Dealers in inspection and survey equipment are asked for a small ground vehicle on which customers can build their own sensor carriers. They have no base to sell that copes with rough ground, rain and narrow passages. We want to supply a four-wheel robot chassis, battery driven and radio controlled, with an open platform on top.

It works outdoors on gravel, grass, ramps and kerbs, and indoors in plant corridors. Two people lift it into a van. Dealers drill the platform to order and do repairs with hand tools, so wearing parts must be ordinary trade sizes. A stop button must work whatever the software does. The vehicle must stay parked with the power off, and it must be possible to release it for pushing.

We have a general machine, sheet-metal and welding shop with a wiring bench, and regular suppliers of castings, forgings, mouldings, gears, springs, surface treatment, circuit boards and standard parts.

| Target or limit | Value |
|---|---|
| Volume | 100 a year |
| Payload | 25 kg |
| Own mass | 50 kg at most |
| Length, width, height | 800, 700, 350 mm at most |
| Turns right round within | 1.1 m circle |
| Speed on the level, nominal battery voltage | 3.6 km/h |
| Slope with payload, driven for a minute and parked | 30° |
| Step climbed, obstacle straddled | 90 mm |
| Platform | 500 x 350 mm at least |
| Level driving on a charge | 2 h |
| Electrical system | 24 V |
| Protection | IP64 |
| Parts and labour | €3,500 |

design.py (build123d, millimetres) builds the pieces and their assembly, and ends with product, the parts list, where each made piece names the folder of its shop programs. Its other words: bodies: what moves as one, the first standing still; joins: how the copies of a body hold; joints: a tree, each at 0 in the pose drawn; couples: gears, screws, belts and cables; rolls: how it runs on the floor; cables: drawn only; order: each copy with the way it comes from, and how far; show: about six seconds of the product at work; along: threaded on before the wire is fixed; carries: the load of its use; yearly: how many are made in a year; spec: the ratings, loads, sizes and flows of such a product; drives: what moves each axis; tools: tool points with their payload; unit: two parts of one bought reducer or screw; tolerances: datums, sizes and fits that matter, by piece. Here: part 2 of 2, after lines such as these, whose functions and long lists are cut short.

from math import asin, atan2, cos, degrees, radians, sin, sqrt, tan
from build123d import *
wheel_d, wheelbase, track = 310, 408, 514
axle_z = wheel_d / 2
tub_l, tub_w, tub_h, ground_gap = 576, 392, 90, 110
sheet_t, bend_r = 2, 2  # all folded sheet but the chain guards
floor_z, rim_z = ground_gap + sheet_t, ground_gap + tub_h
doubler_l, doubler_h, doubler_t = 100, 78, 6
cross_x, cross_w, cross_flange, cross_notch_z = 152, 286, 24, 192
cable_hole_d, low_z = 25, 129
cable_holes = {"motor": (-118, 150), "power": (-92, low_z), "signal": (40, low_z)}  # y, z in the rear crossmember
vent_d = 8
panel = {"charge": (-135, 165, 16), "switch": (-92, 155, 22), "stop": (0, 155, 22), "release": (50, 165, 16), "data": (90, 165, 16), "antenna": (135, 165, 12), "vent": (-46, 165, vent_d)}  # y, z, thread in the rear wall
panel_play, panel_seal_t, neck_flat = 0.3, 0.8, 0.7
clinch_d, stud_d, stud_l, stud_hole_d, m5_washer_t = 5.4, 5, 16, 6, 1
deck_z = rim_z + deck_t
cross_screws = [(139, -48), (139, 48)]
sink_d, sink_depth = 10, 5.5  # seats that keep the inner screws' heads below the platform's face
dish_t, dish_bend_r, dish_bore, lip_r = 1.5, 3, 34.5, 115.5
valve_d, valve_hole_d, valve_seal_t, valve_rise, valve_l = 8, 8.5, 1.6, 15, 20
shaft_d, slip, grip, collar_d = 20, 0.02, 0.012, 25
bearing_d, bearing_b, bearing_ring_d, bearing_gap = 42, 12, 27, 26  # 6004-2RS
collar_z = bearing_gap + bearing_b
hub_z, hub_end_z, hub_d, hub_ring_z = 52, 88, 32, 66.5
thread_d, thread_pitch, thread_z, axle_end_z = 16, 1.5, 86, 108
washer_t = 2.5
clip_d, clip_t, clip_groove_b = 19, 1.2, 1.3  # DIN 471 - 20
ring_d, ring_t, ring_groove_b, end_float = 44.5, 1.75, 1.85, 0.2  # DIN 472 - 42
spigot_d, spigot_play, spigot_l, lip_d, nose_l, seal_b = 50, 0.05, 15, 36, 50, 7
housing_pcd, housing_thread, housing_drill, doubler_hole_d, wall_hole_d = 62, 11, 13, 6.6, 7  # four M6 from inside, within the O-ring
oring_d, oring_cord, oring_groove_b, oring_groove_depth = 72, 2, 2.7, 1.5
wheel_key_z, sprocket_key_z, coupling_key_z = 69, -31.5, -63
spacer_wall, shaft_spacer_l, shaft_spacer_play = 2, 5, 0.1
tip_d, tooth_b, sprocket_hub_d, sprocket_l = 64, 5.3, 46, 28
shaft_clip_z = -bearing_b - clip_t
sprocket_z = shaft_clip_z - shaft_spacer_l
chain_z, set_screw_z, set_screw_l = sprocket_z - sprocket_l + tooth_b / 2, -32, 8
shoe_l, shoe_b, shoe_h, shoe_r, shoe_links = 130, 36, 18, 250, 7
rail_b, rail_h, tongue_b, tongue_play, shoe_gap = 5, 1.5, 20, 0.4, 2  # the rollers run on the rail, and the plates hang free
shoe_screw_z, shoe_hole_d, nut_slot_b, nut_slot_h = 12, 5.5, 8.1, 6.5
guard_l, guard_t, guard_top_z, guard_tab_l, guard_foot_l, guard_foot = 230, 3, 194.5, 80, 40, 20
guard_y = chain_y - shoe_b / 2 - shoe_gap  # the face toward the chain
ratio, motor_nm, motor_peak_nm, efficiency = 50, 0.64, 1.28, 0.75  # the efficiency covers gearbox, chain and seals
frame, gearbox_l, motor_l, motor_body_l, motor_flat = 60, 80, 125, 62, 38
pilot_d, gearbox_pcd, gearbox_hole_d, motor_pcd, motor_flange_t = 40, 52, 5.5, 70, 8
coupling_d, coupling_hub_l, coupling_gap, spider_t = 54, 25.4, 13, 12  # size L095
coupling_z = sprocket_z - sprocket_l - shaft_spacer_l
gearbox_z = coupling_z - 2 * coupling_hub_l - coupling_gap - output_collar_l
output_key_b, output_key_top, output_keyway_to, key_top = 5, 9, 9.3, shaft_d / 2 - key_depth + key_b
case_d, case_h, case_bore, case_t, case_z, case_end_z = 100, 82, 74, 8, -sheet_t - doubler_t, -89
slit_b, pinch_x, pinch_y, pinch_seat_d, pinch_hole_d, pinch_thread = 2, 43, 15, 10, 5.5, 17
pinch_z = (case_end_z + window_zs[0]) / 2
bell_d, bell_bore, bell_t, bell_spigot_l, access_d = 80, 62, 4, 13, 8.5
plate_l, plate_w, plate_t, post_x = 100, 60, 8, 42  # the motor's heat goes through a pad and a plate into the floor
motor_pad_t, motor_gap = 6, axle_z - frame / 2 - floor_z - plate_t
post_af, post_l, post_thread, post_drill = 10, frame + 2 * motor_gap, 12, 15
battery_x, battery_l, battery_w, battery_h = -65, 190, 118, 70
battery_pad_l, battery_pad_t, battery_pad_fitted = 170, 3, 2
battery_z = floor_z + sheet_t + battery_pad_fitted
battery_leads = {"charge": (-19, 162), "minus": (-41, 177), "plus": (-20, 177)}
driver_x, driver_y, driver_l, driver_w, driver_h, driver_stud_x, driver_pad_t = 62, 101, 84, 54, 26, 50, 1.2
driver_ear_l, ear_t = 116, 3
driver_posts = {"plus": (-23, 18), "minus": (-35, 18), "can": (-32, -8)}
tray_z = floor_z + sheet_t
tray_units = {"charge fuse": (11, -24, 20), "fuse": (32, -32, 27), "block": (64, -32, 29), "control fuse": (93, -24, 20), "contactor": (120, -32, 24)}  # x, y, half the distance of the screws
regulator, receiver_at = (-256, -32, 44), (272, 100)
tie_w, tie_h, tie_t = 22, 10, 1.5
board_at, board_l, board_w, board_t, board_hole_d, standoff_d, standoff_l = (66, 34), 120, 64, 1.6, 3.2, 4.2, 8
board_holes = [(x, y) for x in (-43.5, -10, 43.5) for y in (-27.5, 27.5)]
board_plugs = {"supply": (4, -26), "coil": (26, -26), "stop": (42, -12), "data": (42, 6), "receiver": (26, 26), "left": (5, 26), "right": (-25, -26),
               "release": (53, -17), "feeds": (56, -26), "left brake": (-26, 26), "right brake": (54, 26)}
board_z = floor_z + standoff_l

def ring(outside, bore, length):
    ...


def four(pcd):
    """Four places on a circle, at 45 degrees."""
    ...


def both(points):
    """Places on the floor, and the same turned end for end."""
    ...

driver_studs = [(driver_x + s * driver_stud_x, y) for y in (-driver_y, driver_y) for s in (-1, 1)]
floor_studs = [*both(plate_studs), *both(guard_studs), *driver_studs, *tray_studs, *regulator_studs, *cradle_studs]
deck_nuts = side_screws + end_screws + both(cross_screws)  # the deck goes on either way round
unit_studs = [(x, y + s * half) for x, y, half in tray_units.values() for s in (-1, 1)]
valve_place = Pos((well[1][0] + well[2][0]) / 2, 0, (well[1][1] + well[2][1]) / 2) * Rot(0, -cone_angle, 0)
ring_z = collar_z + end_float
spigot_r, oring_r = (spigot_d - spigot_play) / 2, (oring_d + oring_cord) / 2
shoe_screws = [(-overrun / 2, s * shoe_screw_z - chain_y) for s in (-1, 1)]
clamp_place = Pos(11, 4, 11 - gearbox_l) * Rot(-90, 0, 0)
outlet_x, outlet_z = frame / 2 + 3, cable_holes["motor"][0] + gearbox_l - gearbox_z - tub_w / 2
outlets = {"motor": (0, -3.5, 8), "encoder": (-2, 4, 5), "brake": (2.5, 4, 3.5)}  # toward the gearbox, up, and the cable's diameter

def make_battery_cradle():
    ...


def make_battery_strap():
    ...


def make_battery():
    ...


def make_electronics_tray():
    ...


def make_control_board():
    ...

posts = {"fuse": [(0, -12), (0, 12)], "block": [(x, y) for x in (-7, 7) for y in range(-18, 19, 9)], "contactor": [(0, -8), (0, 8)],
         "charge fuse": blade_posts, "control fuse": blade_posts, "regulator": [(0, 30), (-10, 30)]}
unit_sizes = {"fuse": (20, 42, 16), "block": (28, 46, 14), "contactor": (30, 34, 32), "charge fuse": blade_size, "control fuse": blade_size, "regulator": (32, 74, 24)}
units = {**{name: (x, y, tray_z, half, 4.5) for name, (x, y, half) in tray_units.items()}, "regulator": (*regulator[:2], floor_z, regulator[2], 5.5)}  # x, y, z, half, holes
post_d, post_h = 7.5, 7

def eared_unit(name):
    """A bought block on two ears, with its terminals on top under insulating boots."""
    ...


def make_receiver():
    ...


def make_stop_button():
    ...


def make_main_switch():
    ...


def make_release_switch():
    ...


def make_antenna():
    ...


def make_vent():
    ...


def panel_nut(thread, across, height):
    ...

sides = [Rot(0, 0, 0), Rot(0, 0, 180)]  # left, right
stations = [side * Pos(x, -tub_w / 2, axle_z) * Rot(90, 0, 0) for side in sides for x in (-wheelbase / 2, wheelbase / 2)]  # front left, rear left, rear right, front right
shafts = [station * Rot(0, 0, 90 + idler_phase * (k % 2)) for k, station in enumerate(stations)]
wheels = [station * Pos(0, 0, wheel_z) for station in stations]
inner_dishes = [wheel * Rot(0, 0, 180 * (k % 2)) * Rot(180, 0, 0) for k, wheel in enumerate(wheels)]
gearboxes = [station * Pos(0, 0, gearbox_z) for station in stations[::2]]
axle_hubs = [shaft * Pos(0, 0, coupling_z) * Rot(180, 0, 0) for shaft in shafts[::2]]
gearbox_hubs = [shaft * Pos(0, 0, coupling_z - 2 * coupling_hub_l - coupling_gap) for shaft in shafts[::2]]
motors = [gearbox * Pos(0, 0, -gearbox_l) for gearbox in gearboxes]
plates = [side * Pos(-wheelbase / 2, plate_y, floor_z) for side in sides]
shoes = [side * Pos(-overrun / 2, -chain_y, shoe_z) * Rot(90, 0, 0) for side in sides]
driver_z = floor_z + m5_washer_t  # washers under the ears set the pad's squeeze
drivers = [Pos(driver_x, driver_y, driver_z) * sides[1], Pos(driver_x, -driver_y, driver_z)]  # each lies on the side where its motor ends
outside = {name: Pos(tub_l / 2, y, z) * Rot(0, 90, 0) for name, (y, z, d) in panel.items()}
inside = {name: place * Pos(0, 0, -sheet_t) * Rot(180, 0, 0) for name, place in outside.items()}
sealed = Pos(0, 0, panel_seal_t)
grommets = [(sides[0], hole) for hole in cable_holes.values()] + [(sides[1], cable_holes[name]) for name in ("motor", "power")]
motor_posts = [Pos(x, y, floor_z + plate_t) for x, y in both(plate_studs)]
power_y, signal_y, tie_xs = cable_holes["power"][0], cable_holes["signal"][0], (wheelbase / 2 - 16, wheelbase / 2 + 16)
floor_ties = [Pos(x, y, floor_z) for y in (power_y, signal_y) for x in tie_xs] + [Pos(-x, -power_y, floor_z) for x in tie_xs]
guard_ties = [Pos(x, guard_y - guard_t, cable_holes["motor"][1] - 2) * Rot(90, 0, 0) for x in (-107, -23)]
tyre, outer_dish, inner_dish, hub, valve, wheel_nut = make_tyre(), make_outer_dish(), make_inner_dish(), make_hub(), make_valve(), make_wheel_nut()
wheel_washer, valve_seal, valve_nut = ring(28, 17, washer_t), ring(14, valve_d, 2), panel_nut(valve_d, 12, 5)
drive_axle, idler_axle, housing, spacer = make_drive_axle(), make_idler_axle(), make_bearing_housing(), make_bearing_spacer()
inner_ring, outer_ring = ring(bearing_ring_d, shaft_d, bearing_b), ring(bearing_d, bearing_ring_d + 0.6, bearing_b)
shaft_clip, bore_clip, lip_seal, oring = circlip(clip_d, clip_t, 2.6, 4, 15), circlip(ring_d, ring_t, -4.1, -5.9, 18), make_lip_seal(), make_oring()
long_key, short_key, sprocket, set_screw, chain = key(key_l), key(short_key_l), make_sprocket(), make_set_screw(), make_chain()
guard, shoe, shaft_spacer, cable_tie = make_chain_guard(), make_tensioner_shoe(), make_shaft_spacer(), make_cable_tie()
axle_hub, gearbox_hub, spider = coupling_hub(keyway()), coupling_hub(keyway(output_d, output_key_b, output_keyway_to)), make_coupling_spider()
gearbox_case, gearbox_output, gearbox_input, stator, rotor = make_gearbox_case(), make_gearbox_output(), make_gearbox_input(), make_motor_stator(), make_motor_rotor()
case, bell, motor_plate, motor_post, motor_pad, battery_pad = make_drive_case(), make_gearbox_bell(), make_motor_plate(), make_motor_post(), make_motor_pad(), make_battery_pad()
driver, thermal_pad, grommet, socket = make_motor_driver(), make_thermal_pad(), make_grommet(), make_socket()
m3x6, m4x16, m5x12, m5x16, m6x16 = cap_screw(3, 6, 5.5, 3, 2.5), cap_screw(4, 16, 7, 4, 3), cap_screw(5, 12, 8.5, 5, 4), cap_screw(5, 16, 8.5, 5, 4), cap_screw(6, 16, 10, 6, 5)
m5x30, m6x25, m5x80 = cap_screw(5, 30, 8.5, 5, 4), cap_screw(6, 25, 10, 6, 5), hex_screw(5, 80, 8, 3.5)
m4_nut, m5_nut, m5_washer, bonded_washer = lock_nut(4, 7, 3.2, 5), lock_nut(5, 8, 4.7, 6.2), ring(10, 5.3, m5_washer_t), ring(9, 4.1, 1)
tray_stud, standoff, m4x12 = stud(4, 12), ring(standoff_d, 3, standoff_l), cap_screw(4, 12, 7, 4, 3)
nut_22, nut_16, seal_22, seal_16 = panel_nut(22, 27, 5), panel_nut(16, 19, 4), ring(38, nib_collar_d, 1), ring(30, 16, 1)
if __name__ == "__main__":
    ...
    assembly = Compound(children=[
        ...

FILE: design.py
        *[Pos(x, y, deck_z - sink_depth + 1) * m4x12 for x, y in cross_screws],  # Inner screw
        *[Pos(x, y, deck_z - sink_depth) * bonded_washer for x, y in cross_screws],  # Sealing washer
        outside["vent"] * make_vent(),  # Vent plug-1
        inside["vent"] * panel_nut(vent_d, 13, 4),  # Vent nut-1
        *[at * tyre for at in wheels],  # Tyre
        *[at * outer_dish for at in wheels],  # Outer dish
        *[at * inner_dish for at in inner_dishes],  # Inner dish
        *[at * valve_place * valve for at in inner_dishes],  # Tyre valve
        *[at * valve_place * Pos(0, 0, valve_seal_t - 2) * valve_seal for at in inner_dishes],  # Valve seal
        *[at * valve_place * Pos(0, 0, -dish_t - 5) * valve_nut for at in inner_dishes],  # Valve nut
        *[at * hub for at in shafts],  # Hub
        *[at * Pos(0, 0, hub_end_z) * wheel_washer for at in shafts],  # Wheel washer
        *[at * Pos(0, 0, hub_end_z + washer_t) * Rot(0, 0, 30 * (k % 2)) * wheel_nut for k, at in enumerate(stations)],  # Wheel nut
        *[at * drive_axle for at in shafts[::2]],  # Drive axle
        *[at * idler_axle for at in shafts[1::2]],  # Idler axle
        *[at * housing for at in stations],  # Bearing housing
        *[at * Pos(0, 0, z) * inner_ring for at in stations for z in (bearing_gap, -bearing_b)],  # Bearing inner ring
        *[at * Pos(0, 0, z) * outer_ring for at in stations for z in (bearing_gap, -bearing_b)],  # Bearing outer ring
        *[at * spacer for at in stations],  # Bearing spacer
        *[at * Pos(0, 0, shaft_clip_z) * shaft_clip for at in shafts],  # Shaft circlip
        *[at * Pos(0, 0, ring_z) * bore_clip for at in stations],  # Bore circlip
        *[at * Pos(0, 0, nose_l - seal_b) * lip_seal for at in stations],  # Lip seal
        *[at * Pos(0, 0, oring_groove_depth / 2) * oring for at in stations],  # Housing O-ring
        *[at * Pos(x, y, case_z) * Rot(180, 0, 0) * m6x16 for at in stations[1::2] for x, y in four(housing_pcd)],  # Housing screw
        *[at * case for at in stations[::2]],  # Drive case
        *[at * Pos(x, y, case_z - case_t) * Rot(180, 0, 0) * m6x25 for at in stations[::2] for x, y in four(housing_pcd)],  # Case screw
        *[at * Pos(pinch_x, pinch_y, pinch_z) * Rot(-90, 0, 0) * m5x30 for at in stations[::2]],  # Pinch screw
        *[at * Pos(0, 0, z) * shaft_spacer for places, z in ((shafts, sprocket_z), (shafts[::2], coupling_z)) for at in places],  # Shaft spacer
        *[at * Pos(0, 0, wheel_key_z) * long_key for at in shafts],  # Wheel key
        *[at * Pos(0, 0, sprocket_key_z) * short_key for at in shafts],  # Sprocket key
        *[at * Pos(0, 0, coupling_key_z) * short_key for at in shafts[::2]],  # Coupling key
        *[at * sprocket for at in shafts],  # Sprocket
        *[at * Pos(key_top + set_screw_l, 0, set_screw_z) * Rot(0, 90, 0) * set_screw for at in shafts],  # Set screw
        *[at * Pos(wheelbase / 2, 0, chain_z) * chain for at in stations[::2]],  # Chain
        *[side * guard for side in sides],  # Chain guard
        *[at * shoe for at in shoes],  # Tensioner shoe
        *[at * Pos(0, nut_slot_h - shoe_h, s * shoe_screw_z) * Rot(90, 0, 0) * Rot(0, 0, 30) * m5_nut for at in shoes for s in (-1, 1)],  # Shoe nut
        *[Pos(x, y, guard_top_z) * m5_washer for x, y in both(shoe_screws)],  # Shoe washer
        *[Pos(x, y, guard_top_z + m5_washer_t) * m5x80 for x, y in both(shoe_screws)],  # Shoe screw
        *[at * axle_hub for at in axle_hubs],  # Axle coupling hub
        *[at * Pos(0, 0, coupling_hub_l + (coupling_gap - spider_t) / 2) * spider for at in axle_hubs],  # Coupling spider
        *[at * gearbox_hub for at in gearbox_hubs],  # Gearbox coupling hub
        *[at * Pos(top + set_screw_l, 0, coupling_hub_l / 2) * Rot(0, 90, 0) * set_screw for pair in zip(axle_hubs, gearbox_hubs) for at, top in zip(pair, (key_top, output_key_top))],  # Coupling screw
        *[at * gearbox_case for at in gearboxes],  # Gearbox case
        *[at * Rot(0, 0, 90) * gearbox_output for at in gearboxes],  # Gearbox output
        *[at * gearbox_input for at in gearboxes],  # Gearbox input
        *[at * clamp_place * m4x12 for at in gearboxes],  # Clamping screw
        *[at * stator for at in motors],  # Motor stator
        *[at * rotor for at in motors],  # Motor rotor
        *[at * Pos(x, y, -motor_flange_t) * Rot(180, 0, 0) * m5x16 for at in motors for x, y in four(motor_pcd)],  # Motor screw
        *[at * bell for at in stations[::2]],  # Gearbox bell
        *[at * Pos(x, y, bell_t) * m5x12 for at in gearboxes for x, y in four(gearbox_pcd)],  # Gearbox screw
        *[at * Pos(0, 0, z) * motor_plate for at in plates for z in (0, plate_t + post_l)],  # Motor plate
        *[at * Pos(0, 0, z) * motor_pad for at in plates for z in (plate_t, plate_t + post_l - motor_pad_t)],  # Motor pad
        *[at * motor_post for at in motor_posts],  # Motor post
        *[at * Pos(0, 0, post_l + plate_t) * m5x16 for at in motor_posts],  # Post screw
        Pos(battery_x, 0, floor_z) * make_battery_cradle(),  # Battery cradle-1
        Pos(battery_x, 0, battery_z) * make_battery(),  # Battery-1
        *[Pos(battery_x, 0, z) * battery_pad for z in (floor_z + sheet_t, battery_z + battery_h + battery_pad_fitted - battery_pad_t)],  # Battery pad
        Pos(battery_x, 0, floor_z + sheet_t) * Rot(0, 0, 90) * make_battery_strap(),  # Battery strap-1
        *[at * driver for at in drivers],  # Motor driver
        *[at * Pos(0, 0, floor_z - driver_z) * thermal_pad for at in drivers],  # Thermal pad
        *[Pos(x, y, floor_z) * m5_washer for x, y in driver_studs],  # Driver washer
        Location() * make_electronics_tray(),  # Electronics tray-1
        *[Pos(x, y, floor_z) * tray_stud for x, y in unit_studs],  # Tray stud
        *[Pos(x, y, tray_z + ear_t) * m4_nut for x, y in unit_studs],  # Tray nut
        Pos(*units["fuse"][:3]) * eared_unit("fuse"),  # Fuse holder-1
        Pos(*units["block"][:3]) * eared_unit("block"),  # Distribution block-1
        Pos(*units["contactor"][:3]) * eared_unit("contactor"),  # Contactor-1
        Pos(*units["charge fuse"][:3]) * eared_unit("charge fuse"),  # Charge fuse-1
        Pos(*units["control fuse"][:3]) * eared_unit("control fuse"),  # Control fuse-1
        Pos(*units["regulator"][:3]) * eared_unit("regulator"),  # Shunt regulator-1
        *[at * cable_tie for at in floor_ties + guard_ties],  # Cable tie
        Pos(*receiver_at, floor_z) * make_receiver(),  # Radio receiver-1
        Pos(*board_at, board_z) * make_control_board(),  # Control board-1
        *[Pos(*board_at, floor_z) * Pos(x, y) * standoff for x, y in board_holes],  # Standoff
        *[Pos(*board_at, board_z + board_t) * Pos(x, y) * m3x6 for x, y in board_holes],  # Board screw
        outside["stop"] * sealed * make_stop_button(),  # Stop button-1
        outside["switch"] * Pos(0, 0, -sheet_t - panel_seal_t) * make_main_switch(),  # Main switch-1
        outside["charge"] * sealed * socket,  # Charge socket-1
        outside["data"] * sealed * socket,  # Data socket-1
        outside["release"] * sealed * make_release_switch(),  # Brake release switch-1
        outside["antenna"] * sealed * make_antenna(),  # Antenna-1
        *[at * nut_22 for at in (inside["stop"], outside["switch"])],  # Switch nut
        *[at * seal_22 for at in (outside["stop"], inside["switch"])],  # Switch seal
        *[inside[name] * nut_16 for name in ("charge", "data", "release")],  # Socket nut
        *[outside[name] * seal_16 for name in ("charge", "data", "release")],  # Socket seal
        inside["antenna"] * panel_nut(12, 17, 4),  # Antenna nut-1
        outside["antenna"] * ring(46, 12, 1),  # Antenna seal-1
        *[side * Pos(cross_x - sheet_t / 2, y, z) * Rot(0, 90, 0) * grommet for side, (y, z) in grommets],  # Grommet
    ])


def copies(name, *numbers):
    return [f"{name}-{n}" for n in numbers]


def every(name, count):
    return copies(name, *range(1, count + 1))


def put(what, way=None, travel=100, **more):
    return {"put": [what] if isinstance(what, str) else what, **({"from": way, "travel": travel} if way else {}), **more}


def made(folder, material, finish, **more):
    return {"folder": folder, "material": material, "finish": finish, **more}


def bought(name, finish, material, grams, **more):
    return {"bought": name, "finish": finish, "material": material, "grams": grams, **more}


def thread(male, d, pitch, z0, z1, x=0, y=0):
    return {"male": male, "d": d, "pitch": pitch, "from": [x, y, z0], "to": [x, y, z1]}


def over_key(top, d=coupling_d, z=coupling_hub_l / 2):
    return {"male": False, "d": 6, "pitch": 1, "from": [d / 2, 0, z], "to": [top, 0, z]}


def cable(d, colour, *corners):
    """A lead on the frame, through its corners, with bends of a little over three diameters."""
    points = [Vector(p) for p in corners]
    ways = [(b - a).normalized() for a, b in zip(points, points[1:])]
    through = [(points[0], ways[0])]
    for corner, before, after in zip(points[1:], ways, ways[1:]):
        reach = 3.3 * d * tan(radians(before.get_angle(after) / 2))
        through += [(corner - before * reach, before), (corner + after * reach, after)]
    through.append((points[-1], ways[-1]))
    return {"d": d, "finish": f"{colour} rubber", "through": [["frame", [round(v, 1) for v in p], [round(v, 3) for v in way]] for p, way in through]}


def arch(d, colour, a, b, z):
    """A lead from one upright terminal to another."""
    return cable(d, colour, a, (a[0], a[1], z), (b[0], b[1], z), b)


def at(place, *point):
    return tuple((place * Pos(*point)).position)


def post(unit, k):
    return at(Pos(*units[unit][:3]), *posts[unit][k], unit_sizes[unit][2] + post_h)


def lug(unit, k, x, y):
    """Where a lead leaves its post sideways."""
    return at(Pos(post(unit, k)), x * post_d / 2, y * post_d / 2, -3)


def plug(name, side=0):
    return at(Pos(*board_at, board_z), board_plugs[name][0] + side, board_plugs[name][1], board_t)


def over(point, z):
    return (*point[:2], z)


def driver_post(k, name):
    return at(drivers[k], *driver_posts[name], driver_h + 8)


def lead(name, side=0, x=battery_x + battery_w / 2 + 6):
    return (x, battery_leads[name][0] + side, battery_leads[name][1])


def motor_run(k, name):
    """From a motor's outlet through the crossmember; the left one runs on in the ties along the chain guard, past the battery."""
    along, up, d = outlets[name]
    x, y, z = at(motors[k], outlet_x, cable_holes["motor"][1] - axle_z + up, outlet_z + along)
    return [(x, y, z)] if k else [(x, y, z), (10 - cross_x, y, z), (-118, guard_lane - along, z), (-12, guard_lane - along, z)]


def motor_cable(k, name):
    run = motor_run(k, name)
    x, y, z = at(drivers[k], driver_l / 2 - 1, 0, 0)[0], *run[0][1:]
    return cable(outlets[name][2], "black", *run, *([] if k else [(x - 8, y, z)]), (x, y, z))


def under_motor(y, side, up):
    """From behind the rear motor, under it in the ties, and through the crossmember; side and up are the lead's place in the bundle."""
    return [(tie_xs[1] + 24, y + side, lane_z), (tie_xs[0] - 8, y + side, lane_z), (cross_x + 8, y + 0.85 * side, low_z + up), (cross_x - 17, y + 0.85 * side, low_z + up)]


def to_board(side, name, z):
    run = under_motor(signal_y, side, 0)
    return [*run, over(run[-1], z), over(plug(name), z), plug(name)]


def regulator_lead(k, colour):
    """Under the front motor, round the battery and over the tray to the block."""
    s, start, end = 4 * k - 2, lug("regulator", k, 0, 1), post("block", 2 + 5 * k)
    front, y, z, high = -266 - s, s - power_y, cable_holes["motor"][1] - 10.5, 156 + s
    return cable(2.5, colour, start, (front, 14, start[2]), (front, 50, lane_z), (front, y, lane_z), (8 - tie_xs[0], y, lane_z), (-cross_x - 8, y, low_z), (-136 - s, y, low_z),
                 (-136 - s, guard_lane + s, z), (6 + s, guard_lane + s, z), (6 + s, 20 + s, z), (41 + s, s - 2, high), (41 + s, end[1], high), over(end, high), end)


def inner_end(name, depth, side=0):
    return (tub_l / 2 + panel_seal_t - depth, panel[name][0] + side, panel[name][1])


lane_z, guard_lane = floor_z + 5, guard_y - guard_t - tie_t - tie_h / 2
switch_posts = [(tub_l / 2 - sheet_t - panel_seal_t - 24, power_y + s * 8, panel["switch"][1] - 11) for s in (-1, 1)]
stop_terminals = (tub_l / 2 - 24, 0, panel["stop"][1] - 9)
release_terminals = (tub_l / 2 - 22, panel["release"][0], panel["release"][1] - 6.5)
coil_socket = (tray_units["contactor"][0] + 19, tray_units["contactor"][1], tray_z + 18)
receiver_sockets = [(receiver_at[0] - 11, receiver_at[1] - 12, lane_z), (receiver_at[0] - 6, receiver_at[1] + 12, floor_z + 14)]
steel, sheet_aluminium, yellow, black = "mild steel S235", "aluminium 5052-H32", "#b8960c paint", "#1c1c1e paint"
motor_name = "brushless motor 24 V 200 W, 0.64 N m, 3000 rpm, 60 mm frame, with Hall sensors, thermistor, encoder and 0.65 N m spring brake"
gearbox_name = "planetary gearbox 50:1, size 60, 40 N m, 64 N m peak, clamping input"
wheel_names = ["front left wheel", "rear left wheel", "rear right wheel", "front right wheel"]
rotor_names = ["left rotor", "right rotor"]
axles = ["Drive axle-1", "Idler axle-1", "Drive axle-2", "Idler axle-2"]
outward = [[0, -1, 0], [0, -1, 0], [0, 1, 0], [0, 1, 0]]
inward = outward[::-1]
ABOVE, BELOW, FRONT, REAR = [0, 0, 1], [0, 0, -1], [-1, 0, 0], [1, 0, 0]
forward = [0, -1, 0]  # about this axis a wheel rolls ahead


def wheel_body(k):
    n = k + 1
    turning = ["Tyre", "Outer dish", "Inner dish", "Tyre valve", "Valve seal", "Valve nut", "Hub", "Wheel washer", "Wheel nut", "Bearing spacer", "Shaft circlip", "Shaft spacer", "Wheel key", "Sprocket key", "Sprocket", "Set screw"]
    driven = [] if k % 2 else ["Coupling key", "Axle coupling hub", "Coupling spider", "Gearbox coupling hub", "Gearbox output"]
    return [axles[k], *[f"{name}-{n}" for name in turning], *copies("Bearing inner ring", 2 * n - 1, 2 * n), *[f"{name}-{k // 2 + 1}" for name in driven],
            *([] if k % 2 else [*copies("Coupling screw", k + 1, k + 2), f"Shaft spacer-{5 + k // 2}"])]


def wheel_joins(k):
    n = k + 1
    return [["Tub-1", f"Doubler-{n}", "weld"],
            [f"Hub-{n}", f"Inner dish-{n}", "weld"], [f"Hub-{n}", f"Outer dish-{n}", "weld"], [f"Inner dish-{n}", f"Outer dish-{n}", "weld"],  # TIG, airtight all round
            [f"Tyre-{n}", f"Outer dish-{n}", "press"], [f"Tyre-{n}", f"Inner dish-{n}", "press"],  # 2 bar of air holds the beads on their seats
            *[[c, axles[k], "press"] for c in (*copies("Bearing inner ring", 2 * n - 1, 2 * n), f"Wheel key-{n}", f"Sprocket key-{n}")],
            [f"Shaft circlip-{n}", axles[k], "snap"], [f"Bore circlip-{n}", f"Bearing housing-{n}", "snap"], [f"Lip seal-{n}", f"Bearing housing-{n}", "press"]]


def drive_joins(n):
    return [[f"Coupling key-{n}", f"Drive axle-{n}", "press"], [f"Gearbox input-{n}", f"Motor rotor-{n}", "clamp"], [f"Drive case-{n}", f"Gearbox bell-{n}", "clamp"],
            *[[f"Motor pad-{m}", f"Motor plate-{m}", "glue"] for m in (2 * n - 1, 2 * n)]]


def axle_steps(k):
    n, side, out, back = k + 1, k // 2 + 1, outward[k], inward[k]
    bearing = lambda m: [f"Bearing inner ring-{m}", f"Bearing outer ring-{m}"]
    inboard = lambda travel: [[0, travel * back[1], 0], [0, 0, 100]]
    return [{"group": f"axle {n}", "steps": [
                put(axles[k]), put(bearing(2 * n - 1), back, 130), put(f"Bearing spacer-{n}", back, 110), put(bearing(2 * n), back, 90), put(f"Shaft circlip-{n}", back, 70),
                put(f"Bearing housing-{n}", back, 135), put(f"Bore circlip-{n}", out, 80), put(f"Lip seal-{n}", out, 80), put(f"Housing O-ring-{n}", back, 85),
                put(f"Shaft spacer-{n}", back, 70), put([f"Wheel key-{n}", f"Sprocket key-{n}"], ABOVE, 40)]},
            put(f"@axle {n}", out, 95), *([] if k % 2 else [put(f"Drive case-{side}", path=inboard(72))]),
            put(copies("Housing screw" if k % 2 else "Case screw", *range(4 * side - 3, 4 * side + 1)), path=inboard(110)),
            put(f"Sprocket-{n}", path=inboard(75)), put(f"Set screw-{n}", list((shafts[k] * Pos(1, 0, 0)).position - shafts[k].position), 50)]


def drive_steps(n):
    out, back, pair, quad = outward[2 * n - 1], inward[2 * n - 1], (2 * n - 1, 2 * n), range(4 * n - 3, 4 * n + 1)
    inboard = lambda travel: [[0, travel * back[1], 0], [0, 0, 100]]
    plate = lambda m, way: {"group": f"plate {m}", "steps": [put(f"Motor plate-{m}"), put(f"Motor pad-{m}", way, 20)]}
    return [put(f"Shaft spacer-{4 + n}", path=inboard(45)), put(f"Coupling key-{n}", path=[[0, 0, 8], [0, 4 * out[1], 0], [0, 0, 60]]),
            put(f"Axle coupling hub-{n}", path=inboard(42)), put(f"Coupling screw-{2 * n - 1}", ABOVE, 50),
            put(f"Coupling spider-{n}", path=inboard(15)), plate(pair[0], ABOVE), put(f"@plate {pair[0]}", ABOVE),
            {"group": f"gearmotor {n}", "steps": [
                put([f"Gearbox case-{n}", f"Gearbox output-{n}", f"Gearbox input-{n}"]), put([f"Motor stator-{n}", f"Motor rotor-{n}"], back, 40),
                put(copies("Motor screw", *quad), back, 130), put(f"Clamping screw-{n}", ABOVE, 45),
                put(f"Gearbox bell-{n}", out, 45), put(copies("Gearbox screw", *quad), out, 60),
                put(f"Gearbox coupling hub-{n}", out, 45), put(f"Coupling screw-{2 * n}", ABOVE, 50)]},
            put(f"@gearmotor {n}", path=inboard(bell_spigot_l + 1.5)), put(f"Pinch screw-{n}", ABOVE, 60),  # the bell slides into the case up to its shoulder
            put(copies("Motor post", *pair), ABOVE), plate(pair[1], BELOW), put(f"@plate {pair[1]}", ABOVE), put(copies("Post screw", *pair), ABOVE, 30)]


def chain_steps(n):
    """The chain is closed in the open; shoe and guard then slide in under it, and the two screws draw the shoe up."""
    back, pair = inward[2 * n - 1], (2 * n - 1, 2 * n)
    return [put(f"Chain-{n}", in_place="threaded"),
            {"group": f"shoe {n}", "steps": [put(f"Tensioner shoe-{n}"), put(copies("Shoe nut", *pair), BELOW, 15)]},
            put(f"@shoe {n}", path=[[0, 0, -rail_h], [0, 40 * back[1], 0], [0, 0, 100]]), put(f"Chain guard-{n}", path=[[0, 0, 14.5], [0, 30 * back[1], 0], [0, 0, 100]]),
            put(copies("Floor nut", *pair), ABOVE), put(copies("Shoe washer", *pair), ABOVE, 20), put(copies("Shoe screw", *pair), ABOVE, 90)]


def wheel_steps(k):
    n, out, back = k + 1, outward[k], inward[k]
    stem = (inner_dishes[k] * valve_place * Pos(0, 0, 1)).position - (inner_dishes[k] * valve_place).position
    return [{"group": f"wheel {n}", "steps": [
                put(f"Hub-{n}"), put(f"Inner dish-{n}", back, 60), put(f"Outer dish-{n}", out, 60),
                put(f"Valve seal-{n}", list(stem), 80), put(f"Tyre valve-{n}", list(stem), 80), put(f"Valve nut-{n}", list(-stem), 50),
                put(f"Tyre-{n}", out, 120)]},  # levered over the lips by way of the rim's well
            put(f"@wheel {n}", out, 120), put(f"Wheel washer-{n}", out, 30), put(f"Wheel nut-{n}", out, 30)]  # 60 N m


product = {
    "name": "Four-wheel skid-steer robot chassis, outdoor, radio controlled",
    "yearly": 100,
    "pieces": {
        "Tub": made("tub", steel, yellow),
        "Front wall": made("front_wall", steel, yellow),
        "Rear wall": made("rear_wall", steel, yellow),
        "Crossmember": made("crossmember", steel, yellow),
        "Doubler": made("doubler", steel, yellow),
        "Deck": made("deck", "aluminium 6061-T6", "#262628 paint"),
        "Deck gasket": made("deck_gasket", "foam", "black rubber"),  # closed-cell EPDM sponge
        "Outer dish": made("outer_dish", "structural steel S355", black),
        "Inner dish": made("inner_dish", "structural steel S355", black),
        "Hub": made("hub", "structural steel S355", black),
        "Drive axle": made("drive_axle", "stainless steel 420", "stainless steel"),
        "Idler axle": made("idler_axle", "stainless steel 420", "stainless steel"),
        "Bearing housing": made("bearing_housing", "aluminium 6061-T6", "black anodised aluminium"),
        "Bearing spacer": made("bearing_spacer", steel, "blackened steel"),
        "Shaft spacer": made("shaft_spacer", steel, "blackened steel"),
        "Drive case": made("drive_case", "aluminium 6061-T6", "aluminium"),
        "Gearbox bell": made("gearbox_bell", "aluminium 6061-T6", "aluminium"),
        "Chain guard": made("chain_guard", "structural steel S355", "zinc steel"),  # S355MC, the grade for tight bends
        "Tensioner shoe": made("tensioner_shoe", "acetal (POM)", "white plastic"),
        "Motor post": made("motor_post", "free-cutting steel 11SMnPb30", "zinc steel"),
        "Motor plate": made("motor_plate", sheet_aluminium, "aluminium"),
        "Motor pad": made("motor_pad", "silicone", "#8fa6c4 rubber"),
        "Battery cradle": made("battery_cradle", sheet_aluminium, "aluminium"),
        "Battery strap": made("battery_strap", sheet_aluminium, "aluminium"),
        "Battery pad": made("battery_pad", "foam", "black rubber"),
        "Thermal pad": made("thermal_pad", "silicone", "#8fa6c4 rubber"),
        "Electronics tray": made("electronics_tray", sheet_aluminium, "aluminium"),
        "Control board": made("control_board", "FR4", "green plastic"),
        "Tyre": bought("tubeless pneumatic tyre 100/50-8, 310 x 102", "#1a1a1a rubber", "rubber", 1150),
        "Tyre valve": bought("clamp-in tyre valve, 90 degrees, M8 x 0.75, for an 8.5 hole", "black anodised aluminium", "aluminium 6061-T6", 8, threads=[thread(True, valve_d, 0.75, 0, -9)]),
        "Valve seal": bought("flat seal 8 x 14 x 2 EPDM", "black rubber", "rubber EPDM", 0.3),
        "Valve nut": bought("valve nut M8 x 0.75", "aluminium", "aluminium 6061-T6", 1, threads=[thread(False, valve_d, 0.75, 0, 5)]),
        "Wheel washer": bought("washer DIN 433 M16, stainless", "stainless steel", "stainless steel 304", 8),
        "Wheel nut": bought("nylon-insert lock nut DIN 985 M16 x 1.5, stainless", "stainless steel", "stainless steel 304", 32, threads=[thread(False, thread_d, thread_pitch, 0, 16)]),
        "Bearing inner ring": {"bought": "BEARING 6004"},
        "Bearing outer ring": {"bought": "BEARING 6004"},
        "Shaft circlip": bought("circlip DIN 471 20 x 1.2", "blackened steel", "spring steel", 1.3, flexible=True),
        "Bore circlip": bought("circlip DIN 472 42 x 1.75", "blackened steel", "spring steel", 5.4, flexible=True),
        "Lip seal": bought("shaft seal DIN 3760 AS 25 x 42 x 7 NBR", "black rubber", "rubber NBR", 10),
        "Housing O-ring": {"bought": "ORING 72x2"},
        "Wheel key": bought("parallel key DIN 6885 A 6 x 6 x 25", "steel", "steel C45", 7),
        "Sprocket key": bought("parallel key DIN 6885 A 6 x 6 x 22", "steel", "steel C45", 6),
        "Coupling key": bought("parallel key DIN 6885 A 6 x 6 x 22", "steel", "steel C45", 6),
        "Sprocket": bought("sprocket ISO 606 06B-1, 20 hardened teeth, hub 46 x 28, bore 20 H7 with keyway and M6 hole", "blackened steel", "steel C45", 330,
                           threads=[over_key(key_top, sprocket_hub_d, set_screw_z)]),
        "Chain": bought("roller chain ISO 606 06B-1, 106 links with a joining link", "dark grey steel", "steel C45", 410),
        "Axle coupling hub": bought("jaw coupling hub L095, sintered iron, bore 20 with keyway", "dark grey steel", "sintered steel", 330, threads=[over_key(key_top)]),
        "Gearbox coupling hub": bought("jaw coupling hub L095, sintered iron, bore 14 with keyway", "dark grey steel", "sintered steel", 360, threads=[over_key(output_key_top)]),
        "Coupling spider": bought("jaw coupling spider L095, polyester elastomer, 63 N m", "#d8c9a3 plastic", "TPE", 20),
        "Gearbox case": bought(gearbox_name, "dark grey steel", "steel C45", 800, threads=[*[thread(False, 5, 0.8, 0, -10, *p) for p in four(gearbox_pcd)],
                                                                                          *[thread(False, 5, 0.8, -gearbox_l, 12 - gearbox_l, *p) for p in four(motor_pcd)]]),
        "Gearbox output": bought(gearbox_name, "steel", "alloy steel 42CrMo4", 220),
        "Gearbox input": bought(gearbox_name, "steel", "alloy steel 42CrMo4", 80, threads=[{"male": False, "d": 4, "pitch": 0.7, "from": at(clamp_place, 0, 0, -4.5), "to": at(clamp_place, 0, 0, -14)}]),
        "Motor stator": bought(motor_name, "black paint", "aluminium 6061-T6", 1150),
        "Motor rotor": bought(motor_name, "steel", "steel C45", 300),
        "Battery": bought("lithium-ion battery 25.9 V 20 Ah with protection board and thermistor, 50 A", "#2b4f9e plastic", "ABS", 3000),
        "Motor driver": bought("brushless motor driver 24 V, 15 A, 30 A peak, CAN, with a 24 V safe torque off input", "#30343a paint", "aluminium 6061-T6", 220),
        "Fuse holder": bought("MIDI fuse 40 A 32 V in its holder", "black plastic", "PA6-GF30", 40),
        "Charge fuse": bought("blade fuse 10 A 32 V in its holder", "black plastic", "PA6-GF30", 15),
        "Control fuse": bought("blade fuse 3 A 32 V in its holder", "black plastic", "PA6-GF30", 15),
        "Distribution block": bought("two-pole distribution block 60 A, finger safe, with keyed plugs and fused outlets", "grey plastic", "PA6-GF30", 60),
        "Shunt regulator": bought("shunt regulator 31 V with its resistor and thermal cut-out, 50 W, 300 W peak", "#30343a paint", "aluminium 6061-T6", 150),
        "Cable tie": bought("cable tie on a self-adhesive mount", "black plastic", "PA6", 1),
        "Contactor": bought("contactor 80 A DC, 24 V coil 3 W for 18 to 32 V", "black plastic", "PA6-GF30", 90),
        "Radio receiver": bought("radio receiver 2.4 GHz, 5 V, SBUS, with a socket for an outside antenna", "dark grey plastic", "ABS", 15),
        "Stop button": bought("emergency stop button 22 mm, latching, 2 NC, 24 V 3 A, IP65", "#c0281e plastic", "PA6", 45, threads=[thread(True, 22, 1, 0, -14)]),
        "Main switch": bought("battery isolator switch 22 mm, 48 V 50 A, IP65", "black plastic", "PA6-GF30", 70, threads=[thread(True, 22, 1, 0, 12)]),
        "Charge socket": bought("panel socket M16, 2 poles, 10 A, IP67, with cap", "black plastic", "PA6", 18, threads=[thread(True, 16, 1, 0, -12)]),
        "Data socket": bought("panel socket M16, 3 poles, IP67, with cap", "black plastic", "PA6", 18, threads=[thread(True, 16, 1, 0, -12)]),
        "Brake release switch": bought("key switch M16, 1 NO and 1 NC, 24 V 3 A, key held when on, IP65", "stainless steel", "stainless steel 304", 30, threads=[thread(True, 16, 1, 0, -12)]),
        "Antenna": bought("puck antenna 2.4 GHz, 46 x 15, M12 screw mount, IP67", "black plastic", "ASA", 35, threads=[thread(True, 12, 1, 0, -12)]),
        "Switch nut": bought("panel nut M22 x 1", "black plastic", "PA6-GF30", 3, threads=[thread(False, 22, 1, 0, 5)]),
        "Socket nut": bought("panel nut M16 x 1", "black plastic", "PA6-GF30", 1, threads=[thread(False, 16, 1, 0, 4)]),
        "Antenna nut": bought("panel nut M12 x 1", "brass", "brass C360", 4, threads=[thread(False, 12, 1, 0, 4)]),
        "Switch seal": bought("flat seal 26 x 38 x 1 EPDM", "black rubber", "rubber EPDM", 0.8),
        "Socket seal": bought("flat seal 16 x 30 x 1 EPDM", "black rubber", "rubber EPDM", 0.6),
        "Antenna seal": bought("flat seal 12 x 46 x 1 EPDM", "black rubber", "rubber EPDM", 1.8),
        "Vent plug": bought("membrane vent plug M8 with seal, IP68", "dark grey plastic", "PA6", 1, threads=[thread(True, vent_d, 1.25, 0, -7)]),
        "Vent nut": bought("thin nut M8, stainless", "stainless steel", "stainless steel 304", 3, threads=[thread(False, vent_d, 1.25, 0, 4)]),
        "Grommet": bought("grommet 20 x 25 x 2 EPDM", "black rubber", "rubber EPDM", 2),
        "Deck nut": bought("closed-end self-clinching nut M4", "zinc steel", "free-cutting steel 11SMnPb30", 2, threads=[thread(False, 4, 0.7, 1.4, -7)]),
        "Sealing washer": bought("bonded sealing washer M4, stainless", "stainless steel", "stainless steel 304", 0.4),
        # Cap screws, set screws and motor posts are set with medium thread lock
        "Deck screw": {"bought": "ISO4762 M4x16", "finish": "stainless steel"},
        "Inner screw": {"bought": "ISO4762 M4x12", "finish": "stainless steel"},
        "Housing screw": {"bought": "ISO4762 M6x16"},
        "Case screw": {"bought": "ISO4762 M6x25"},
        "Pinch screw": {"bought": "ISO4762 M5x30"},
        "Motor screw": {"bought": "ISO4762 M5x16"},
        "Gearbox screw": {"bought": "ISO4762 M5x12"},
        "Shoe screw": {"bought": "ISO4017 M5x80"},
        "Shoe nut": {"bought": "ISO10511 M5"},
        "Post screw": {"bought": "ISO4762 M5x16"},
        "Board screw": {"bought": "ISO4762 M3x6"},
        "Set screw": {"bought": "ISO4026 M6x8"},
        "Coupling screw": {"bought": "ISO4026 M6x8"},
        "Clamping screw": {"bought": "ISO4762 M4x12"},
        "Floor stud": {"bought": "STUD M5x16"},
        "Floor nut": {"bought": "ISO10511 M5"},
        "Tray stud": {"bought": "STUD M4x12"},
        "Tray nut": {"bought": "ISO10511 M4"},
        "Standoff": {"bought": "STANDOFF M3x8"},
        "Shoe washer": {"bought": "ISO7089 M5"},
        "Driver washer": {"bought": "ISO7089 M5"},
    },
    "bodies": {"frame": ["Tub-1"], **{name: wheel_body(k) for k, name in enumerate(wheel_names)},
               **{name: [f"Motor rotor-{k + 1}", f"Gearbox input-{k + 1}", f"Clamping screw-{k + 1}"] for k, name in enumerate(rotor_names)}},
    "joins": [
        *[["Tub-1", c, "weld"] for c in ("Front wall-1", "Rear wall-1", *every("Crossmember", 2))],  # TIG; the end walls all round, ground flush
        *[[c, "Tub-1", "press"] for c in every("Floor stud", len(floor_studs)) + every("Deck nut", 8)],  # self-clinching; the powder coat then closes their seats
        ["Deck nut-9", "Front wall-1", "press"], ["Deck nut-10", "Rear wall-1", "press"], *[[f"Deck nut-{11 + k}", f"Crossmember-{k // 2 + 1}", "press"] for k in range(4)],
        *[[c, "Electronics tray-1", "press"] for c in every("Tray stud", len(unit_studs)) + every("Standoff", len(board_holes))],
        *[[f"Grommet-{k + 1}", f"Crossmember-{k // 3 + 1}", "snap"] for k in range(5)],
        ["Radio receiver-1", "Tub-1", "glue"], ["Deck gasket-1", "Deck-1", "glue"],  # self-adhesive, as are the pads and the ties' mounts
        *[[c, "Tub-1", "glue"] for c in every("Cable tie", 6)], *[[c, "Chain guard-2", "glue"] for c in copies("Cable tie", 7, 8)],
        ["Battery pad-1", "Battery cradle-1", "glue"], ["Battery pad-2", "Battery strap-1", "glue"], *[[c, "Tub-1", "glue"] for c in every("Thermal pad", 2)],
        *[join for k in range(4) for join in wheel_joins(k)], *drive_joins(1), *drive_joins(2)],
    "joints": [*[{"name": name, "type": "hinge", "on": "frame", "moves": name, "at": at(stations[k], 0, 0, bearing_gap / 2), "axis": forward} for k, name in enumerate(wheel_names)],
               *[{"name": name, "type": "hinge", "on": "frame", "moves": name, "at": at(motors[k], 0, 0, -40), "axis": forward} for k, name in enumerate(rotor_names)]],

    "couples": [*[{"follows": wheel_names[2 * k + 1], "drive": wheel_names[2 * k], "between": copies("Sprocket", 2 * k + 2, 2 * k + 1), "belt": f"Chain-{k + 1}"} for k in (0, 1)],
                *[{"follows": rotor_names[k], "drive": wheel_names[2 * k], "ratio": ratio, "between": [f"Gearbox input-{k + 1}", f"Gearbox output-{k + 1}"], "unit": True} for k in (0, 1)]],
    "drives": [{"joint": wheel_names[2 * k], "by": [f"Motor stator-{k + 1}", f"Motor rotor-{k + 1}"], "rated": motor_nm * ratio * efficiency,
                "peak": motor_peak_nm * ratio * efficiency, "speed": 380, "brake": True} for k in (0, 1)],  # 3,170 rpm, set in the drivers, on the pack's 25.9 V
    "rolls": {"along": FRONT, "wheels": [[name, f"Tyre-{k + 1}"] for k, name in enumerate(wheel_names)]},
    "tools": [{"on": "Deck-1", "at": [0, 0, deck_z], "payload_kg": 25}],
    "carries": [{"on": ["Deck-1"], "newtons": 245}],
    # Duty
    #   The drivers limit the current by the winding's thermistor, and the pack's board by its own.
    # Rails; each is fused at its source
    #   Battery, 25.9 V, 50 A: through the 40 A fuse and the main switch to the contactor, and from there through a 3 A fuse to the control board.
    #   Charge branch: through a 10 A fuse at the pack to the charge socket and the brake release. The charger stops at 28.7 V, which leaves room for braking.
    #   Drive bus, 25.9 V, 20 A rated and 40 A peak: from the contactor through the distribution block to both drivers, in 4 and 2.5 mm2 silicone wire.
    #     The control board charges it through a 10 ohm PTC before the contactor closes, and reads it to find a welded contact. The shunt regulator holds it under 31 V.
    #   5 V 0.5 A and 3.3 V 0.1 A: made on the control board, for itself and the receiver.
    # Users
    #   Each motor: its driver, by one cable. Its Hall sensors, thermistor and encoder: the same driver, by one screened cable. Its brake: the control board, by two cores.
    #   Drivers: the control board, by CAN and a torque-off line. Receiver: the control board, by three cores; its antenna by coax. Data socket: the control board's CAN.
    #   Stop button, four cores: one contact lies in the contactor's coil and the precharge, the other in the brakes' feed and the torque-off line. No software is in either.
    #   Brake release, four cores: it opens the coil's circuit and feeds the brakes from the charge branch, so from the charger if the pack is flat.
    # Leads end in keyed plugs, or in lugs under boots; these are drawn as part of their sockets and posts
    "cables": [
        cable(4.5, "red", lead("plus"), over(post("fuse", 1), battery_leads["plus"][1]), post("fuse", 1)),
        cable(4.5, "black", lead("minus"), over(post("block", 1), battery_leads["minus"][1]), post("block", 1)),
        cable(4.5, "red", lug("fuse", 0, 0, -1), (32, -66, 134), (112, -66, 134), *under_motor(power_y, 2.5, -4)[::-1], over(switch_posts[0], lane_z), switch_posts[0]),
        cable(4.5, "red", switch_posts[1], over(switch_posts[1], lane_z), *under_motor(power_y, 8, 2)[1:], (120, -62, 150), lug("contactor", 0, 0, -1)),
        arch(4.5, "red", post("contactor", 1), post("block", 6), 172),
        arch(3.5, "red", post("block", 5), driver_post(1, "plus"), 161),
        arch(3.5, "black", post("block", 0), driver_post(1, "minus"), 161),
        arch(3.5, "red", post("block", 9), driver_post(0, "plus"), 161),
        arch(3.5, "black", post("block", 3), driver_post(0, "minus"), 167),
        regulator_lead(0, "black"), regulator_lead(1, "red"),
        cable(3, "red", lug("contactor", 0, -1, 0), over(post("control fuse", 0), 150), post("control fuse", 0)),
        arch(2, "red", post("control fuse", 1), plug("supply", 2), 148),
        arch(2, "black", post("block", 4), plug("supply", -2), 148),
        arch(2, "orange", post("block", 8), plug("feeds", -4), 155),
        cable(2.5, "orange", post("charge fuse", 0), over(post("charge fuse", 0), 185), over(plug("feeds", 4), 185), plug("feeds", 4)),
        arch(3.5, "blue", coil_socket, plug("coil"), 167),
        *[motor_cable(k, name) for k in (0, 1) for name in ("motor", "encoder")],
        cable(3.5, "black", *motor_run(0, "brake"), (4, 110, 160), over(plug("left brake"), 160), plug("left brake")),
        cable(3.5, "black", *motor_run(1, "brake"), (134, -115, 154), (134, -60, 178), (134, 20, 178), over(plug("right brake"), 178), plug("right brake")),
        arch(4, "grey", plug("left"), driver_post(0, "can"), 175),
        arch(4, "grey", plug("right"), driver_post(1, "can"), 191),
        cable(4, "yellow", stop_terminals, over(stop_terminals, lane_z), *to_board(-7.5, "stop", 160)),
        cable(3.5, "blue", release_terminals, over(release_terminals, lane_z), *to_board(-2.5, "release", 170)),
        cable(4, "grey", inner_end("data", 18), inner_end("data", 34), (252, 64, lane_z), *to_board(2.5, "data", 157)),
        cable(3, "grey", receiver_sockets[0], (tie_xs[1] + 24, *receiver_sockets[0][1:]), *to_board(7.5, "receiver", 164)),
        cable(2, "black", inner_end("antenna", 12), (receiver_sockets[1][0], *panel["antenna"][:2]), over(receiver_sockets[1], 145), receiver_sockets[1]),
        cable(3, "red", lead("charge", 2), over(post("charge fuse", 1), battery_leads["charge"][1]), post("charge fuse", 1)),
        cable(3, "red", lug("charge fuse", 0, 0, -1), (11, -71, 134), (110, -71, 134), *under_motor(power_y, -3, -1)[::-1], inner_end("charge", 32, 3), inner_end("charge", 18, 3)),
        cable(3, "black", lead("charge", -4), lead("charge", -4, 15), (20, -71, 138), (108, -71, 138), *under_motor(power_y, -7.5, 2)[::-1], inner_end("charge", 32, -3), inner_end("charge", 18, -3)),
    ],
    "order": [
        put("Tub-1"), *[put(f"Doubler-{k + 1}", inward[k], 60) for k in range(4)], put(every("Crossmember", 2), ABOVE), put("Front wall-1", FRONT, 40), put("Rear wall-1", REAR, 40),
        put(every("Floor stud", len(floor_studs)), BELOW, 20),
        *[put(f"Deck nut-{k + 1}", path=[[0, 0, -5], [-0.25 * x, -0.25 * y, 0], [0, 0, 60]]) for k, (x, y) in enumerate(deck_nuts)],
        put(every("Grommet", 3), FRONT, 10), put(copies("Grommet", 4, 5), REAR, 10), put("Radio receiver-1", path=[[0, 0, 5], [-30, 0, 0], [0, 0, 100]]),
        put(["Switch seal-1", *every("Socket seal", 3), "Antenna seal-1"], REAR, 10), put("Switch seal-2", FRONT, 10),
        put(["Stop button-1", "Charge socket-1", "Data socket-1", "Brake release switch-1", "Antenna-1", "Vent plug-1"], REAR, 40), put("Main switch-1", path=[[-62, 0, 0], [0, 0, 100]]),
        put(["Switch nut-1", *every("Socket nut", 3), "Antenna nut-1", "Vent nut-1"], FRONT, 35), put("Switch nut-2", REAR, 35),
        *[step for k in range(4) for step in axle_steps(k)],
        put(every("Cable tie", 6), ABOVE), put("Shunt regulator-1", path=[[0, 0, 16], [15, 0, 0], [0, 0, 100]]), put(copies("Floor nut", 12, 13), ABOVE),
        *drive_steps(1), *drive_steps(2), *chain_steps(1), *chain_steps(2),
        {"group": "tray", "steps": [
            put("Electronics tray-1"), put(every("Tray stud", len(unit_studs)) + every("Standoff", len(board_holes)), BELOW, 15),
            put(["Fuse holder-1", "Distribution block-1", "Contactor-1", "Charge fuse-1", "Control fuse-1"], ABOVE, 20), put(every("Tray nut", len(unit_studs)), ABOVE, 40),
            put("Control board-1", ABOVE, 40), put(every("Board screw", len(board_holes)), ABOVE, 40)]},
        put("@tray", path=[[0, 0, 16], [-22, 0, 0], [0, 0, 100]]),
        put(every("Thermal pad", 2) + every("Driver washer", 4), ABOVE), put(every("Motor driver", 2), ABOVE), put(copies("Floor nut", *range(5, 12)), ABOVE),
        put("Battery cradle-1", ABOVE), put(copies("Cable tie", 7, 8), path=[[0, -15, 0], [0, 0, 100]]), put("Battery pad-1", ABOVE), put("Battery-1", ABOVE),
        {"group": "battery strap", "steps": [put("Battery strap-1"), put("Battery pad-2", BELOW, 90)]}, put("@battery strap", ABOVE), put(copies("Floor nut", *range(14, 18)), ABOVE),
        {"group": "deck", "steps": [put("Deck-1"), put("Deck gasket-1", BELOW, 10)]}, put("@deck", ABOVE, 30),
        put(every("Sealing washer", 2), ABOVE, 10), put(every("Deck screw", 10) + every("Inner screw", 2), ABOVE, 25),
        *[step for k in range(4) for step in wheel_steps(k)]],
    "show": [{"move": {"roll": 1000}, "seconds": 3}, {"move": {"roll": 0}, "seconds": 3}],
    "tolerances": {
        "Bearing housing": {"general": "ISO 2768-mK", "datums": [[housing_pcd / 2, 0, 0], [spigot_r, 0, -spigot_l / 2]],
                            "features": [{"at": [bearing_d / 2, 0, bearing_gap / 2], "size": "H7", "position": 0.03, "ra": 0.8}, {"at": [spigot_r, 0, -spigot_l / 2], "size": "h8"},
                                         {"at": [(lip_d + bearing_d) / 4, 0, -bearing_b], "place": 0.05}, {"at": [(ring_d + bearing_d) / 4, 0, ring_z + ring_groove_b], "place": 0.05}]},
        **{name: {"general": "ISO 2768-mK", "datums": [[(collar_d + shaft_d) / 4, 0, collar_z], [-(shaft_d + grip) / 2, 0, bearing_gap / 2]],
                  "features": [{"at": [-(shaft_d + grip) / 2, 0, bearing_gap / 2], "size": "js5", "ra": 0.8}, {"at": [-collar_d / 2, 0, nose_l - seal_b], "size": "h8", "ra": 0.4},
                               {"at": [-(clip_d + shaft_d) / 4, 0, -bearing_b - clip_groove_b], "place": 0.04},
                               *[{"at": [(slip - shaft_d) / 2, 0, z], "size": "js7"} for z in (wheel_key_z, sprocket_key_z)]]} for name in ("Drive axle", "Idler axle")},
        "Bearing spacer": {"general": "ISO 2768-mK", "datums": [[(collar_d - spacer_wall) / 2, 0, 0], [collar_d / 2, 0, bearing_gap / 2]],
                           "features": [{"at": [(collar_d - spacer_wall) / 2, 0, bearing_gap], "place": 0.03}]},
        "Drive case": {"general": "ISO 2768-mK", "datums": [[-housing_pcd / 2, 0, case_z], [-spigot_d / 2, 0, case_z - case_t / 2]],
                       "features": [{"at": [-spigot_d / 2, 0, case_z - case_t / 2], "size": "H8"}, {"at": [-case_bore / 2, 0, pinch_z], "size": "H8", "position": 0.05}]},
        "Gearbox bell": {"general": "ISO 2768-mK", "datums": [[gearbox_pcd / 2, 0, gearbox_z], [pilot_d / 2, 0, gearbox_z + bell_t / 2]],
                         "features": [{"at": [pilot_d / 2, 0, gearbox_z + bell_t / 2], "size": "H7"}, {"at": [(case_bore - spigot_play) / 2, 0, pinch_z], "size": "h7", "position": 0.05}]},
        "Doubler": {"general": "ISO 2768-mK", "datums": [[doubler_l / 2 - 8, 0, doubler_t], [spigot_d / 2, 0, doubler_t / 2]],
                    "features": [{"at": [spigot_d / 2, 0, doubler_t / 2], "size": "H8"}]},
        "Hub": {"general": "ISO 2768-mK", "datums": [[-hub_d / 2 + 3, 0, hub_z], [-shaft_d / 2, 0, wheel_key_z]], "features": [{"at": [-shaft_d / 2, 0, wheel_key_z], "size": "H7"}]}},
    "spec": {"size": [718, 616, 310], "grams": 44000, "volts": 24, "ip": 64, "use": "outdoor"},
}
